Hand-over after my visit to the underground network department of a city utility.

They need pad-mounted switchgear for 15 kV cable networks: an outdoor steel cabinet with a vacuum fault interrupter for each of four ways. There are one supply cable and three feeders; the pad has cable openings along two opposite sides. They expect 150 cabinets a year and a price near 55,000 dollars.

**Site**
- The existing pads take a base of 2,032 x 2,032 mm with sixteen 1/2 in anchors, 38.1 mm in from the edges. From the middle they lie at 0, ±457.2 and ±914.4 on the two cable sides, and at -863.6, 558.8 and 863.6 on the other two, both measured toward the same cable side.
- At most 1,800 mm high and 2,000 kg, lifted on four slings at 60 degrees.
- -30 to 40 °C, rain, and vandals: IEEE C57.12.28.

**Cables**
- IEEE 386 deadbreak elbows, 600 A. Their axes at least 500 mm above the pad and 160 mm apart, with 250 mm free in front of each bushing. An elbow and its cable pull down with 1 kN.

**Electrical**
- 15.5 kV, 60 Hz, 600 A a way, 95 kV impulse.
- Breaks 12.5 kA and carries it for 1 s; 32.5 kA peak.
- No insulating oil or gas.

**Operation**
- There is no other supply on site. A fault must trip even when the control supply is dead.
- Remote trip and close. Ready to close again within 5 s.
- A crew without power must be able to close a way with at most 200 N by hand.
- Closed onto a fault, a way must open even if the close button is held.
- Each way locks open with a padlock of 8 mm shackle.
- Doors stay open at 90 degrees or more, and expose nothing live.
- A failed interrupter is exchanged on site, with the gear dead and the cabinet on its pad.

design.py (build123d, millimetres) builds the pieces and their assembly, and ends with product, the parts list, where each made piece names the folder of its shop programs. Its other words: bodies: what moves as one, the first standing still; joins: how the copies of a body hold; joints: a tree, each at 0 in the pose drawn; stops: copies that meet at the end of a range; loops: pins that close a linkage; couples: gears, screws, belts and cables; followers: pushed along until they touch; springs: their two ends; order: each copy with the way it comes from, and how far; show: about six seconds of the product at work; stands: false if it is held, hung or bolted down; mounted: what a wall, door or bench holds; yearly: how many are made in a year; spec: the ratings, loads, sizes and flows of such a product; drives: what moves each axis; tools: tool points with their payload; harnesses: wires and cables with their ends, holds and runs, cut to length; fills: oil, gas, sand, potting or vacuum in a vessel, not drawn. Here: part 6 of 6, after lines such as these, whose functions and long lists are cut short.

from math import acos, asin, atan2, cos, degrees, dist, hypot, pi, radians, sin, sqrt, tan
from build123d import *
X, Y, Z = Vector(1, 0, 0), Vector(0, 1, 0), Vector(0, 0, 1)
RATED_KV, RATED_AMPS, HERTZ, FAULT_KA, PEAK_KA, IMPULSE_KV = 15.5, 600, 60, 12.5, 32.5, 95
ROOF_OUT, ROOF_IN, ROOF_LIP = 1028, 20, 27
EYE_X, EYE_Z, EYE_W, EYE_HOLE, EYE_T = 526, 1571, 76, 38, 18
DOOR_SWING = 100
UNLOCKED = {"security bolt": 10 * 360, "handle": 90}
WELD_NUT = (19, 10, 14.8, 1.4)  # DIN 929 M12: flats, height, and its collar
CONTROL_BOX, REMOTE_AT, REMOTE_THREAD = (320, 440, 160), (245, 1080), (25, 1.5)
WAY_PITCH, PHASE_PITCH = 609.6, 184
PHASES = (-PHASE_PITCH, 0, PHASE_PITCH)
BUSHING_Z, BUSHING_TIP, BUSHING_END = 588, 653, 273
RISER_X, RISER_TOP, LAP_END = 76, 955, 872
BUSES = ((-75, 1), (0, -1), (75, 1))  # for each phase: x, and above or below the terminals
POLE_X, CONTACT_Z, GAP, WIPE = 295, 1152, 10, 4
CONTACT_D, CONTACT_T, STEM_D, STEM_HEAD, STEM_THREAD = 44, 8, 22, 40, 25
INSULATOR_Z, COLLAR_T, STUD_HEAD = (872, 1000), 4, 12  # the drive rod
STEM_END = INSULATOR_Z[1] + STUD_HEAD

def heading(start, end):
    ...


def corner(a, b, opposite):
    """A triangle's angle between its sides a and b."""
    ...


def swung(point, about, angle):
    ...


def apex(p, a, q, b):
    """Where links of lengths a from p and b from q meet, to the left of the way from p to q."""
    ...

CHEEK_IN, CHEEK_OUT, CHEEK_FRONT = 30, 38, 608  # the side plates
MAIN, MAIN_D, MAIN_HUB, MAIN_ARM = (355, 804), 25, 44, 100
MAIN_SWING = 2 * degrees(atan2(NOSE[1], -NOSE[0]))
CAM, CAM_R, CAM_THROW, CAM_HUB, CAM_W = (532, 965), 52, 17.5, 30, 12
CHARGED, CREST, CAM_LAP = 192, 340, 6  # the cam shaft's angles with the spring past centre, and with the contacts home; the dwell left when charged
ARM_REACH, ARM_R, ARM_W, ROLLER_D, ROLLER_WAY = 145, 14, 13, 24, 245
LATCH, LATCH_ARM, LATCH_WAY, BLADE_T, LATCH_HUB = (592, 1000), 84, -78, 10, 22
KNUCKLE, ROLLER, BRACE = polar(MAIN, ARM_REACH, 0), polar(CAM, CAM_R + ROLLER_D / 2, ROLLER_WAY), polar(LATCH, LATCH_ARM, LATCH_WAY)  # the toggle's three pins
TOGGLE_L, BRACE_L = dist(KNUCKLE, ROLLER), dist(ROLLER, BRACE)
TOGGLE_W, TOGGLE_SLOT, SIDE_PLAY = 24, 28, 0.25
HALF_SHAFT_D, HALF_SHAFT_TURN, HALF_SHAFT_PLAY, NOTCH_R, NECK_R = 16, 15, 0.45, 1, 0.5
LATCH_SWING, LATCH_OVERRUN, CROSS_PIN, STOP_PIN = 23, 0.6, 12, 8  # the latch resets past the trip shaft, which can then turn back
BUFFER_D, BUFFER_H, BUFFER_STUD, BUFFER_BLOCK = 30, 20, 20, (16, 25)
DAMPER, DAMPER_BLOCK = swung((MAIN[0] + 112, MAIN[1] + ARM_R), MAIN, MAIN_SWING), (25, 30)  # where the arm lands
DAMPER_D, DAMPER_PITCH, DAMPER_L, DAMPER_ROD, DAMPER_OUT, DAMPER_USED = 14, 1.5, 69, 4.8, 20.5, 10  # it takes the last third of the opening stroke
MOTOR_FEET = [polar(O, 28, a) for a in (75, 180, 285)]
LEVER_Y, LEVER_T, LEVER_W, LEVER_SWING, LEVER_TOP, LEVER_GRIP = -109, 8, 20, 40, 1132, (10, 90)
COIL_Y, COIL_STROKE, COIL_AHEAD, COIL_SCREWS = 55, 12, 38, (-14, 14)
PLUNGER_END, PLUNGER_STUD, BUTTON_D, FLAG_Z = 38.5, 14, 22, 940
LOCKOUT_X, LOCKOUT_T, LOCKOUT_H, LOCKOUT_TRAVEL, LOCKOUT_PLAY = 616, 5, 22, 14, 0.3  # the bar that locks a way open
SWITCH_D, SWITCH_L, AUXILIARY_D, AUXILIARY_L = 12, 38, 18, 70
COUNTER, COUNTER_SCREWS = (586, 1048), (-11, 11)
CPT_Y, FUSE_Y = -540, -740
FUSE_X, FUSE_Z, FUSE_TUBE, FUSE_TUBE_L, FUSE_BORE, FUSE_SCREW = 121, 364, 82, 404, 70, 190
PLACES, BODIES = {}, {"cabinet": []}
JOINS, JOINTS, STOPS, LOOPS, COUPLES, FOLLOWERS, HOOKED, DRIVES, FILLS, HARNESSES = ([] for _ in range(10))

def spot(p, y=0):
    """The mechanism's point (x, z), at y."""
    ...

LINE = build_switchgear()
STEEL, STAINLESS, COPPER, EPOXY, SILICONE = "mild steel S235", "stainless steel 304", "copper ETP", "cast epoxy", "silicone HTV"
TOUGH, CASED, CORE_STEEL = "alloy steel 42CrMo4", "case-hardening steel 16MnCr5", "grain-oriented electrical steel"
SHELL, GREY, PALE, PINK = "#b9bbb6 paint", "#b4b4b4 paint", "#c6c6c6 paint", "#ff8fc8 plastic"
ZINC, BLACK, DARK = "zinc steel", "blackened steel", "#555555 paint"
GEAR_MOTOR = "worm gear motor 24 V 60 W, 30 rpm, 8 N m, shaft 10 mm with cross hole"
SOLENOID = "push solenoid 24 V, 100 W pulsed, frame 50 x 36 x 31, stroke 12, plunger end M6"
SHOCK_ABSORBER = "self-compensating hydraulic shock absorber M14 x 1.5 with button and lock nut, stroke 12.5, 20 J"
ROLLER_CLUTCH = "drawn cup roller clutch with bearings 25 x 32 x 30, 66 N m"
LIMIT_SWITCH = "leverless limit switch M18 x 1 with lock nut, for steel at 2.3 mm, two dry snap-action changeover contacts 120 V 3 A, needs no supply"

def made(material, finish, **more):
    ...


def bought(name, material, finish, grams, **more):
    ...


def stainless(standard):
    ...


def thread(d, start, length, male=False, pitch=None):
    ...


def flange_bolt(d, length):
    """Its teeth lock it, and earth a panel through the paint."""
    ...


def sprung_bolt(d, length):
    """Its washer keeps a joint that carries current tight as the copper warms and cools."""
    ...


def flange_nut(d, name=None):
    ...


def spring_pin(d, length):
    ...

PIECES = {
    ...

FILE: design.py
    "Heater": bought("enclosure heater 120 V 150 W with thermostat and thermal fuse", "aluminium", "black paint", 620),
    "Control breaker": bought("miniature circuit breaker, two poles, 240 V 10 A", "PA6-GF30 V0", "light grey plastic", 230),
    "Control supply": bought("modular DIN rail power supply 100 to 240 V to 24 V, 480 W, four isolated outputs of 5 A", "aluminium", "dark grey paint", 2300),
    "Control rail": bought("DIN rail 35 x 7.5, 300 long", STEEL, ZINC, 100),
    # Interrupter frame
    "VFI pan": made(STEEL, GREY),
    "Back plate": made(STEEL, GREY),
    "Mechanism hood": made(STEEL, PALE),
    "Hood side": made(STEEL, PALE),
    "Motor side plate": made(STEEL, GREY),
    "Spring side plate": made(STEEL, GREY),
    "VFI cover": made("ABS V0", "#cfd0c2 plastic"),
    "Pole housing": made(EPOXY, "#a3a3a3 plastic"),
    "Threaded insert": made("brass C360", "brass"),
    # Poles
    "Contact": made("copper-chromium contact", "copper"),
    "Fixed stem": made("copper OFHC", "copper"),
    "Moving stem": made("copper OFHC", "copper", threads=[thread(10, (0, 0, STEM_END - CONTACT_Z), Z * (STEM_THREAD + 5))]),
    "Ceramic tube": made("ceramic Al2O3", "white"),
    "End cap": made("nickel alloy Kovar", "nickel"),  # it shrinks from the braze as the ceramic does
    "Vapour shield": made("copper OFHC", "copper"),
    "Bellows shield": made("stainless steel 304L", "stainless steel"),
    "Bellows": made("stainless steel 316L", "stainless steel"),
    "Stem guide": made("PA6-GF30", "black plastic"),
    "Braid": bought("flexible copper braid 240 mm2, 630 A, silver plated, with a pressed end 50 x 6 and a swage collar for a stem of 22", "copper braid", "copper", 470),
    "Drive insulator": made(EPOXY, "#8a3a26 plastic"),
    "Stem stud": made("steel C45", ZINC, threads=[thread(10, (0, 0, STUD_HEAD + 3), Z * (STEM_THREAD - 3), male=True)]),
    "Spring stud": made("steel C45", ZINC),
    "Spring seat": made("steel C45", ZINC),
    "Contact spring": made("spring steel", BLACK),
    "Lower terminal": made(COPPER, "copper"),
    "Long upper terminal": made(COPPER, "copper"),
    "Middle upper terminal": made(COPPER, "copper"),
    "Short upper terminal": made(COPPER, "copper"),
    "Long sleeve": bought("heat-shrink busbar sleeve 17.5 kV, 150 long", "rubber EPDM", PINK, 66),
    "Middle sleeve": bought("heat-shrink busbar sleeve 17.5 kV, 75 long", "rubber EPDM", PINK, 33),
    # Mechanism
    "Main shaft": made(TOUGH, "steel"),
    "Main lever": made(TOUGH, BLACK),
    "Pole lever": made(TOUGH, BLACK),
    "Spring lever": made("cast steel", ZINC),
    "Position flag": made("aluminium 5052-H32", "aluminium"),
    "Toggle link": made(TOUGH, BLACK),
    "Brace link": made("steel C45", ZINC),
    "Link pin": made(CASED, "steel"),
    "Roller": made("bearing steel 100Cr6", "steel"),
    "Trip latch": made(CASED, BLACK),
    "Close interlock": made("cast steel", ZINC),
    "Closing cam": made(CASED, BLACK),
    "Cam shaft": made(CASED, "steel"),
    "Spring crank": made(TOUGH, BLACK),
    "Crank pin": made(TOUGH, BLACK),
    "Closing post": made(TOUGH, BLACK),
    "Opening post": made(TOUGH, BLACK),
    "Latch pin": made(TOUGH, BLACK),
    "Spring anchor": made(TOUGH, BLACK),
    "Damper block": made(STEEL, GREY, threads=[thread(DAMPER_D, (0, 0, 0), Z * DAMPER_BLOCK[1], pitch=DAMPER_PITCH)]),
    "Buffer block": made(STEEL, GREY),
    "Trip shaft": made(CASED, "steel"),
    "Close shaft": made(CASED, "steel"),
    "Paddle": made("cast steel", ZINC),
    "Close paddle": made("cast steel", ZINC),
    "Gear wheel": made("steel C45", BLACK),
    "Pinion": made("steel C45", BLACK),
    "Charging lever": made("cast steel", "black paint"),
    "Charge flag": made(STEEL, "yellow paint"),
    "Trip button": made("acetal (POM)", "red plastic"),
    "Close button": made("acetal (POM)", "green plastic"),
    "Lockout bar": made(STEEL, ZINC),
    "Lockout staple": made(STEEL, GREY),
    "Closing spring": made("spring steel", BLACK),
    "Opening spring": made("spring steel", BLACK),
    "Reset spring": made("spring steel", BLACK),
    "Lever spring": made("spring steel", BLACK),
    "Paddle spring": made("spring steel", BLACK),
    "Trip unit base": made("ABS V0", "dark grey plastic"),
    "Trip unit lid": made("ABS V0", "dark grey plastic"),
    "Trip board": made("FR4", "green"),
    "Charging motor": bought(GEAR_MOTOR, "zinc alloy", "dark grey paint", 1150, threads=[thread(6, spot(p), Y * -14) for p in MOTOR_FEET]),
    "Motor shaft": bought(GEAR_MOTOR, "steel", "steel", 35),
    "Freewheel": bought(ROLLER_CLUTCH, "bearing steel", "steel", 44),
    "Lever freewheel": bought(ROLLER_CLUTCH, "bearing steel", "steel", 44),
    "Needle bearing": bought("drawn cup needle bearing HK2010, 20 x 26 x 10", "bearing steel", "steel", 12),
    "Trip bearing": bought("drawn cup needle bearing HK1612, 16 x 22 x 12", "bearing steel", "steel", 12),
    "Damper": bought(SHOCK_ABSORBER, "steel", BLACK, 57, threads=[thread(DAMPER_D, (0, 0, 3), Z * (DAMPER_L - 9), male=True, pitch=DAMPER_PITCH)]),
    "Damper rod": bought(SHOCK_ABSORBER, "hardened steel", "chrome", 7),
    "Latch buffer": bought("polyurethane stop buffer 30 x 20, 90 Shore A, on a steel plate with stud M8 x 20", "polyurethane rubber", "#d98a1e plastic", 34, threads=[thread(8, (0, 0, -BUFFER_STUD), Z * BUFFER_STUD, male=True)]),
    "Solenoid": bought(SOLENOID, "zinc steel", ZINC, 210, threads=[thread(4, (x, CHEEK_OUT - COIL_Y, 0), Y * 5) for x in COIL_SCREWS]),
    "Solenoid plunger": bought(SOLENOID, "steel", "steel", 46, threads=[thread(6, (PLUNGER_END, 0, 0), X * PLUNGER_STUD, male=True)]),
    "Proximity switch": bought("inductive proximity switch M12 x 1, side lead, 24 V, 4 mm", "brass", "nickel", 25, threads=[thread(12, (0, 0, 0), Z * (2 - SWITCH_L), male=True, pitch=1)]),
    "Switch nut": bought("thin nut M12 x 1, nickel-plated brass", "brass", "nickel", 4.6, threads=[thread(12, (0, 0, 0), Z * 4, pitch=1)]),
    "Auxiliary switch": bought(LIMIT_SWITCH, STAINLESS, "stainless steel", 110, threads=[thread(AUXILIARY_D, (0, 0, 0), Z * (2 - AUXILIARY_L), male=True, pitch=1)]),
    "Counter": bought("impulse counter 24 V 1 W, five digits", "ABS", "black plastic", 60, threads=[thread(4, (x, 0, 0), Y * 6) for x in COUNTER_SCREWS]),
    "Terminal rail": bought("DIN rail 35 x 7.5, 430 long", STEEL, ZINC, 145),
    "Strip rail": bought("DIN rail 35 x 7.5, 340 long", STEEL, ZINC, 115),
    "Terminal block": bought("rail terminal block 12-way, 600 V 30 A, with bridges and end clamps", "PA6-GF30 V0", "black plastic", 160),
    "Terminal strip": bought("barrier terminal strip 12-way with DIN foot, 300 V 20 A", "PBT-GF30 V0", "black plastic", 90),
    "Control socket": bought("circular flange socket M40, 16-pole, 250 V 13 A", "aluminium", "#5a5a70 paint", 130),
    "Remote socket": bought("circular panel socket M23, 12-pole, 160 V 7 A, rear mounted by M25 x 1.5", "brass", "nickel", 60, threads=[thread(REMOTE_THREAD[0], (0, 0, 0), Z * 8, male=True, pitch=REMOTE_THREAD[1])]),
    # Standard parts
    "Main bush": bought("flanged sintered bush 25 x 32 x 20, flange 39 x 3.5", "sintered bronze", "bronze", 52),
    "Thin grommet": bought("open EPDM grommet, groove 25 x 2, bore 18", "rubber EPDM", "black rubber", 3),
    "Thick grommet": bought("open EPDM grommet, groove 25 x 4, bore 14", "rubber EPDM", "black rubber", 3.5),
    "Edge guard": bought("clip-on EPDM edge trim with steel core, for sheet of 2, 36 long", "rubber EPDM", "black rubber", 6),
    "Lock nut": flange_nut(12, "all-metal prevailing torque lock nut M12 with flange, class 8, zinc plated, DIN 6927"),
    "Nut M8": flange_nut(8),
    "Bolt M6x12": flange_bolt(6, 12),
    "Bolt M6x16": sprung_bolt(6, 16),
    "Bolt M8x16": flange_bolt(8, 16),
    "Bolt M8x30": flange_bolt(8, 30),
    "Bolt M8x40": flange_bolt(8, 40),
    "Bolt M8x90": flange_bolt(8, 90),
    "Bolt M10x20": flange_bolt(10, 20),
    "Bolt M10x25": sprung_bolt(10, 25),
    "Bolt M10x30": sprung_bolt(10, 30),
    "Bolt M12x30": sprung_bolt(12, 30),
    "Bolt M12x45": flange_bolt(12, 45),
    "Bolt M12x100": sprung_bolt(12, 100),
    "Roof screw": bought("stainless pin-in-hex security button head screw M6 x 35 with bonded EPDM sealing washer 16", STAINLESS, "stainless steel", 10, threads=[thread(6, (0, 0, -32.5), Z * 32, male=True)]),
    "Earth screw": bought("stainless earthing screw M6 x 8 with serrated hex flange head, threaded up to it", STAINLESS, "stainless steel", 7, threads=[thread(6, (0, 0, -8), Z * 8, male=True)]),
    "Shoulder screw": bought("stainless shoulder screw 8 x 6, M6", STAINLESS, "stainless steel", 10, threads=[thread(6, (0, 0, -11), Z * 11, male=True)]),
    "Pan stud": bought("slotted shoulder screw DIN 923 M10 x 5, zinc plated", "steel", ZINC, 25, threads=[thread(10, (0, 0, -13.5), Z * 12, male=True)]),
    "Tie bolt": flange_bolt(12, 35) | {"bought": "hex bolt M12 x 35 with captive large washer 37, class 8.8, zinc plated, ISO 10644", "grams": 68},
    "Weld nut": bought("hexagon weld nut DIN 929 M12", "steel", SHELL, 14, threads=[thread(12, (0, 0, -WELD_NUT[3]), Z * WELD_NUT[1])]),
    "Insulating bolt": bought("insulating hex flange bolt M10 x 25, glass-fibre epoxy", "G10 laminate", "#b8c49a plastic", 8, threads=[thread(10, (0, 0, -25), Z * 22, male=True)]),
    "Terminal screw": sprung_bolt(6, 12),
    # Cap screws, tie bolts, insulating bolts, buffers, studs and remote sockets are set with thread-locking compound.
    "Cap screw M4x12": stainless("ISO4762 M4x12"),
    "Cap screw M4x35": stainless("ISO4762 M4x35"),
    "Cap screw M6x16": stainless("ISO4762 M6x16"),
    "Knuckle pin": bought("hardened dowel pin ISO 8734 10 m6 x 24", "hardened steel", "steel", 15),
    "Circlip": bought("shaft circlip DIN 471 10 x 1, groove 9.6 x 1.1", "spring steel", BLACK, 0.4),
    "Spring pin 4x24": spring_pin(4, 24),
    "Spring pin 6x30": spring_pin(6, 30),
    "Spring pin 8x40": spring_pin(8, 40),
}


def fault_force(length, spacing):
    """Newtons between two conductors at the first peak of a fault."""
    return round(0.2 * PEAK_KA**2 * length / spacing)


def stroke(opened, latch, cam, seconds):
    """A step of the source's mechanism, by the angles of main shaft, trip latch and cam shaft."""
    return {"move": {"source main shaft": round(opened, 2), "source trip latch": round(latch, 2), "source cam shaft": round(cam, 2)}, "seconds": seconds, "steady": True}


def tripping(opened):
    """The latch gives way, and the roller runs off along the cam's dwell."""
    roller = apex(swung(KNUCKLE, MAIN, opened), TOGGLE_L, CAM, CAM_R + ROLLER_D / 2 + SIDE_PLAY)
    return stroke(opened, LATCH_WAY - heading(LATCH, apex(LATCH, LATCH_ARM, roller, BRACE_L)), 0, 0.08)


def closing(opened):
    """The latch holds, and the cam's flank drives the roller home."""
    roller = apex(swung(KNUCKLE, MAIN, opened), TOGGLE_L, BRACE, BRACE_L)
    ahead = corner(CAM_THROW, dist(CAM, roller), CAM_R - CAM_THROW + ROLLER_D / 2 + SIDE_PLAY)
    return stroke(opened, 0, CREST + heading(CAM, roller) % 360 - ROLLER_WAY - ahead, 0.08)


product = {
    "name": "Pad-mounted vacuum fault interrupter switchgear, 15 kV",
    "yearly": 150,
    "pieces": {name: piece if "bought" in piece else {"folder": name.lower().replace(" ", "_"), **piece} for name, piece in PIECES.items()},
    "bodies": BODIES, "joins": JOINS, "joints": JOINTS, "stops": STOPS, "loops": LOOPS, "couples": COUPLES, "followers": FOLLOWERS,
    "springs": HOOKED, "drives": DRIVES, "fills": FILLS, "harnesses": HARNESSES,
    "spec": {
        "volts": 1000 * RATED_KV, "amps": RATED_AMPS, "hz": HERTZ, "ka": FAULT_KA, "bil_kv": IMPULSE_KV, "cooling": "AN", "ip": "IP24",
        "watts_lost": 350, "grams": 1_600_000,  # both estimated
        "use": "outdoor", "celsius": [-30, 40], "hot": {"Heater-1": 90, "Heater-2": 90},
        "loads": [
            {"on": "Lifting eye-2", "newtons": 4600, "way": [-0.22, -0.45, 0.87], "at": [EYE_X, ROOF_OUT + EYE_T / 2, EYE_Z + EYE_HOLE / 2]},  # one of four slings at 60 degrees
            {"on": "Roof-1", "newtons": 445, "way": [0, 0, -1]},  # the enclosure's deflection test, 100 lbf
            {"on": "Bushing-1", "newtons": 1000, "way": [0, 0, -1], "at": [BUSHING_TIP, PHASES[0], BUSHING_Z]},  # elbow and cable
            {"on": "Bus bar-3", "newtons": fault_force(WAY_PITCH, BUSES[2][0] - BUSES[0][0]), "way": [1, 0, 0]},
            {"on": "Riser-1", "newtons": fault_force(RISER_TOP - BUSHING_Z, PHASE_PITCH), "way": [0, -1, 0]},
        ],
        "work": [
            {"drive": "source trip button", "by": "finger", "out": "source trip shaft", "travel": HALF_SHAFT_TURN, "newtons": 940},
            {"drive": "source main shaft", "by": "spring", "out": "source contact B", "travel": GAP},
        ],
        "mates": [["Bushing-1", "cone D"], ["Bushing-4", "cone D"], ["Ground pad-1", "NEMA pad 2"],
                  ["Fuse-1", "HV fuse 292"], ["Fuse tube-1", "HV clips 292", [FUSE_X, FUSE_Y, FUSE_Z], [1, 0, 0]], ["Terminal rail-1", "DIN rail"], ["Control rail-1", "DIN rail"]],
        "swap": {"pull": [1, 0, 0], "grip": "VFI pan-1", "release": "bolts", "live": False, "tools": True},  # its upper terminals and braids are unbolted from above, under roof and lid; it comes out over the bushing panel
    },
    "order": LINE.steps, "stands": False, "mounted": ["End sill-1", "End sill-2", "Side sill-1", "Side sill-2"],
    "show": [
        {"move": {"source security bolt": UNLOCKED["security bolt"]}, "seconds": 0.4},
        {"move": {"source handle": UNLOCKED["handle"]}, "seconds": 0.5},
        {"move": {"source locking door": DOOR_SWING}, "seconds": 1},
        {"move": {"source door": DOOR_SWING}, "seconds": 1},
        {"move": {"source trip button": COIL_STROKE}, "seconds": 0.4},
        *(tripping(MAIN_SWING * (k / 6) ** 2) for k in range(1, 7)),
        *({"move": {"source lockout": travel}, "seconds": 0.25} for travel in (LOCKOUT_TRAVEL, 0)),
        {"move": {"source charging lever": LEVER_SWING}, "seconds": 0.3},
        {"move": {"source charging lever": 0, "source cam shaft": LEVER_SWING}, "seconds": 0.4},
        stroke(MAIN_SWING, LATCH_SWING, CHARGED, 0.8),
        stroke(MAIN_SWING, 0, CHARGED, 0.3),
        {"move": {"source trip button": 0, "source close button": COIL_STROKE}, "seconds": 0.3},
        closing(MAIN_SWING),
        {"move": {"source close button": 0}, "seconds": 0.2},
        *(closing(MAIN_SWING * (k / 10) ** 2) for k in range(9, -1, -1)),
        stroke(0, 0, 360, 0.2),
    ],
}
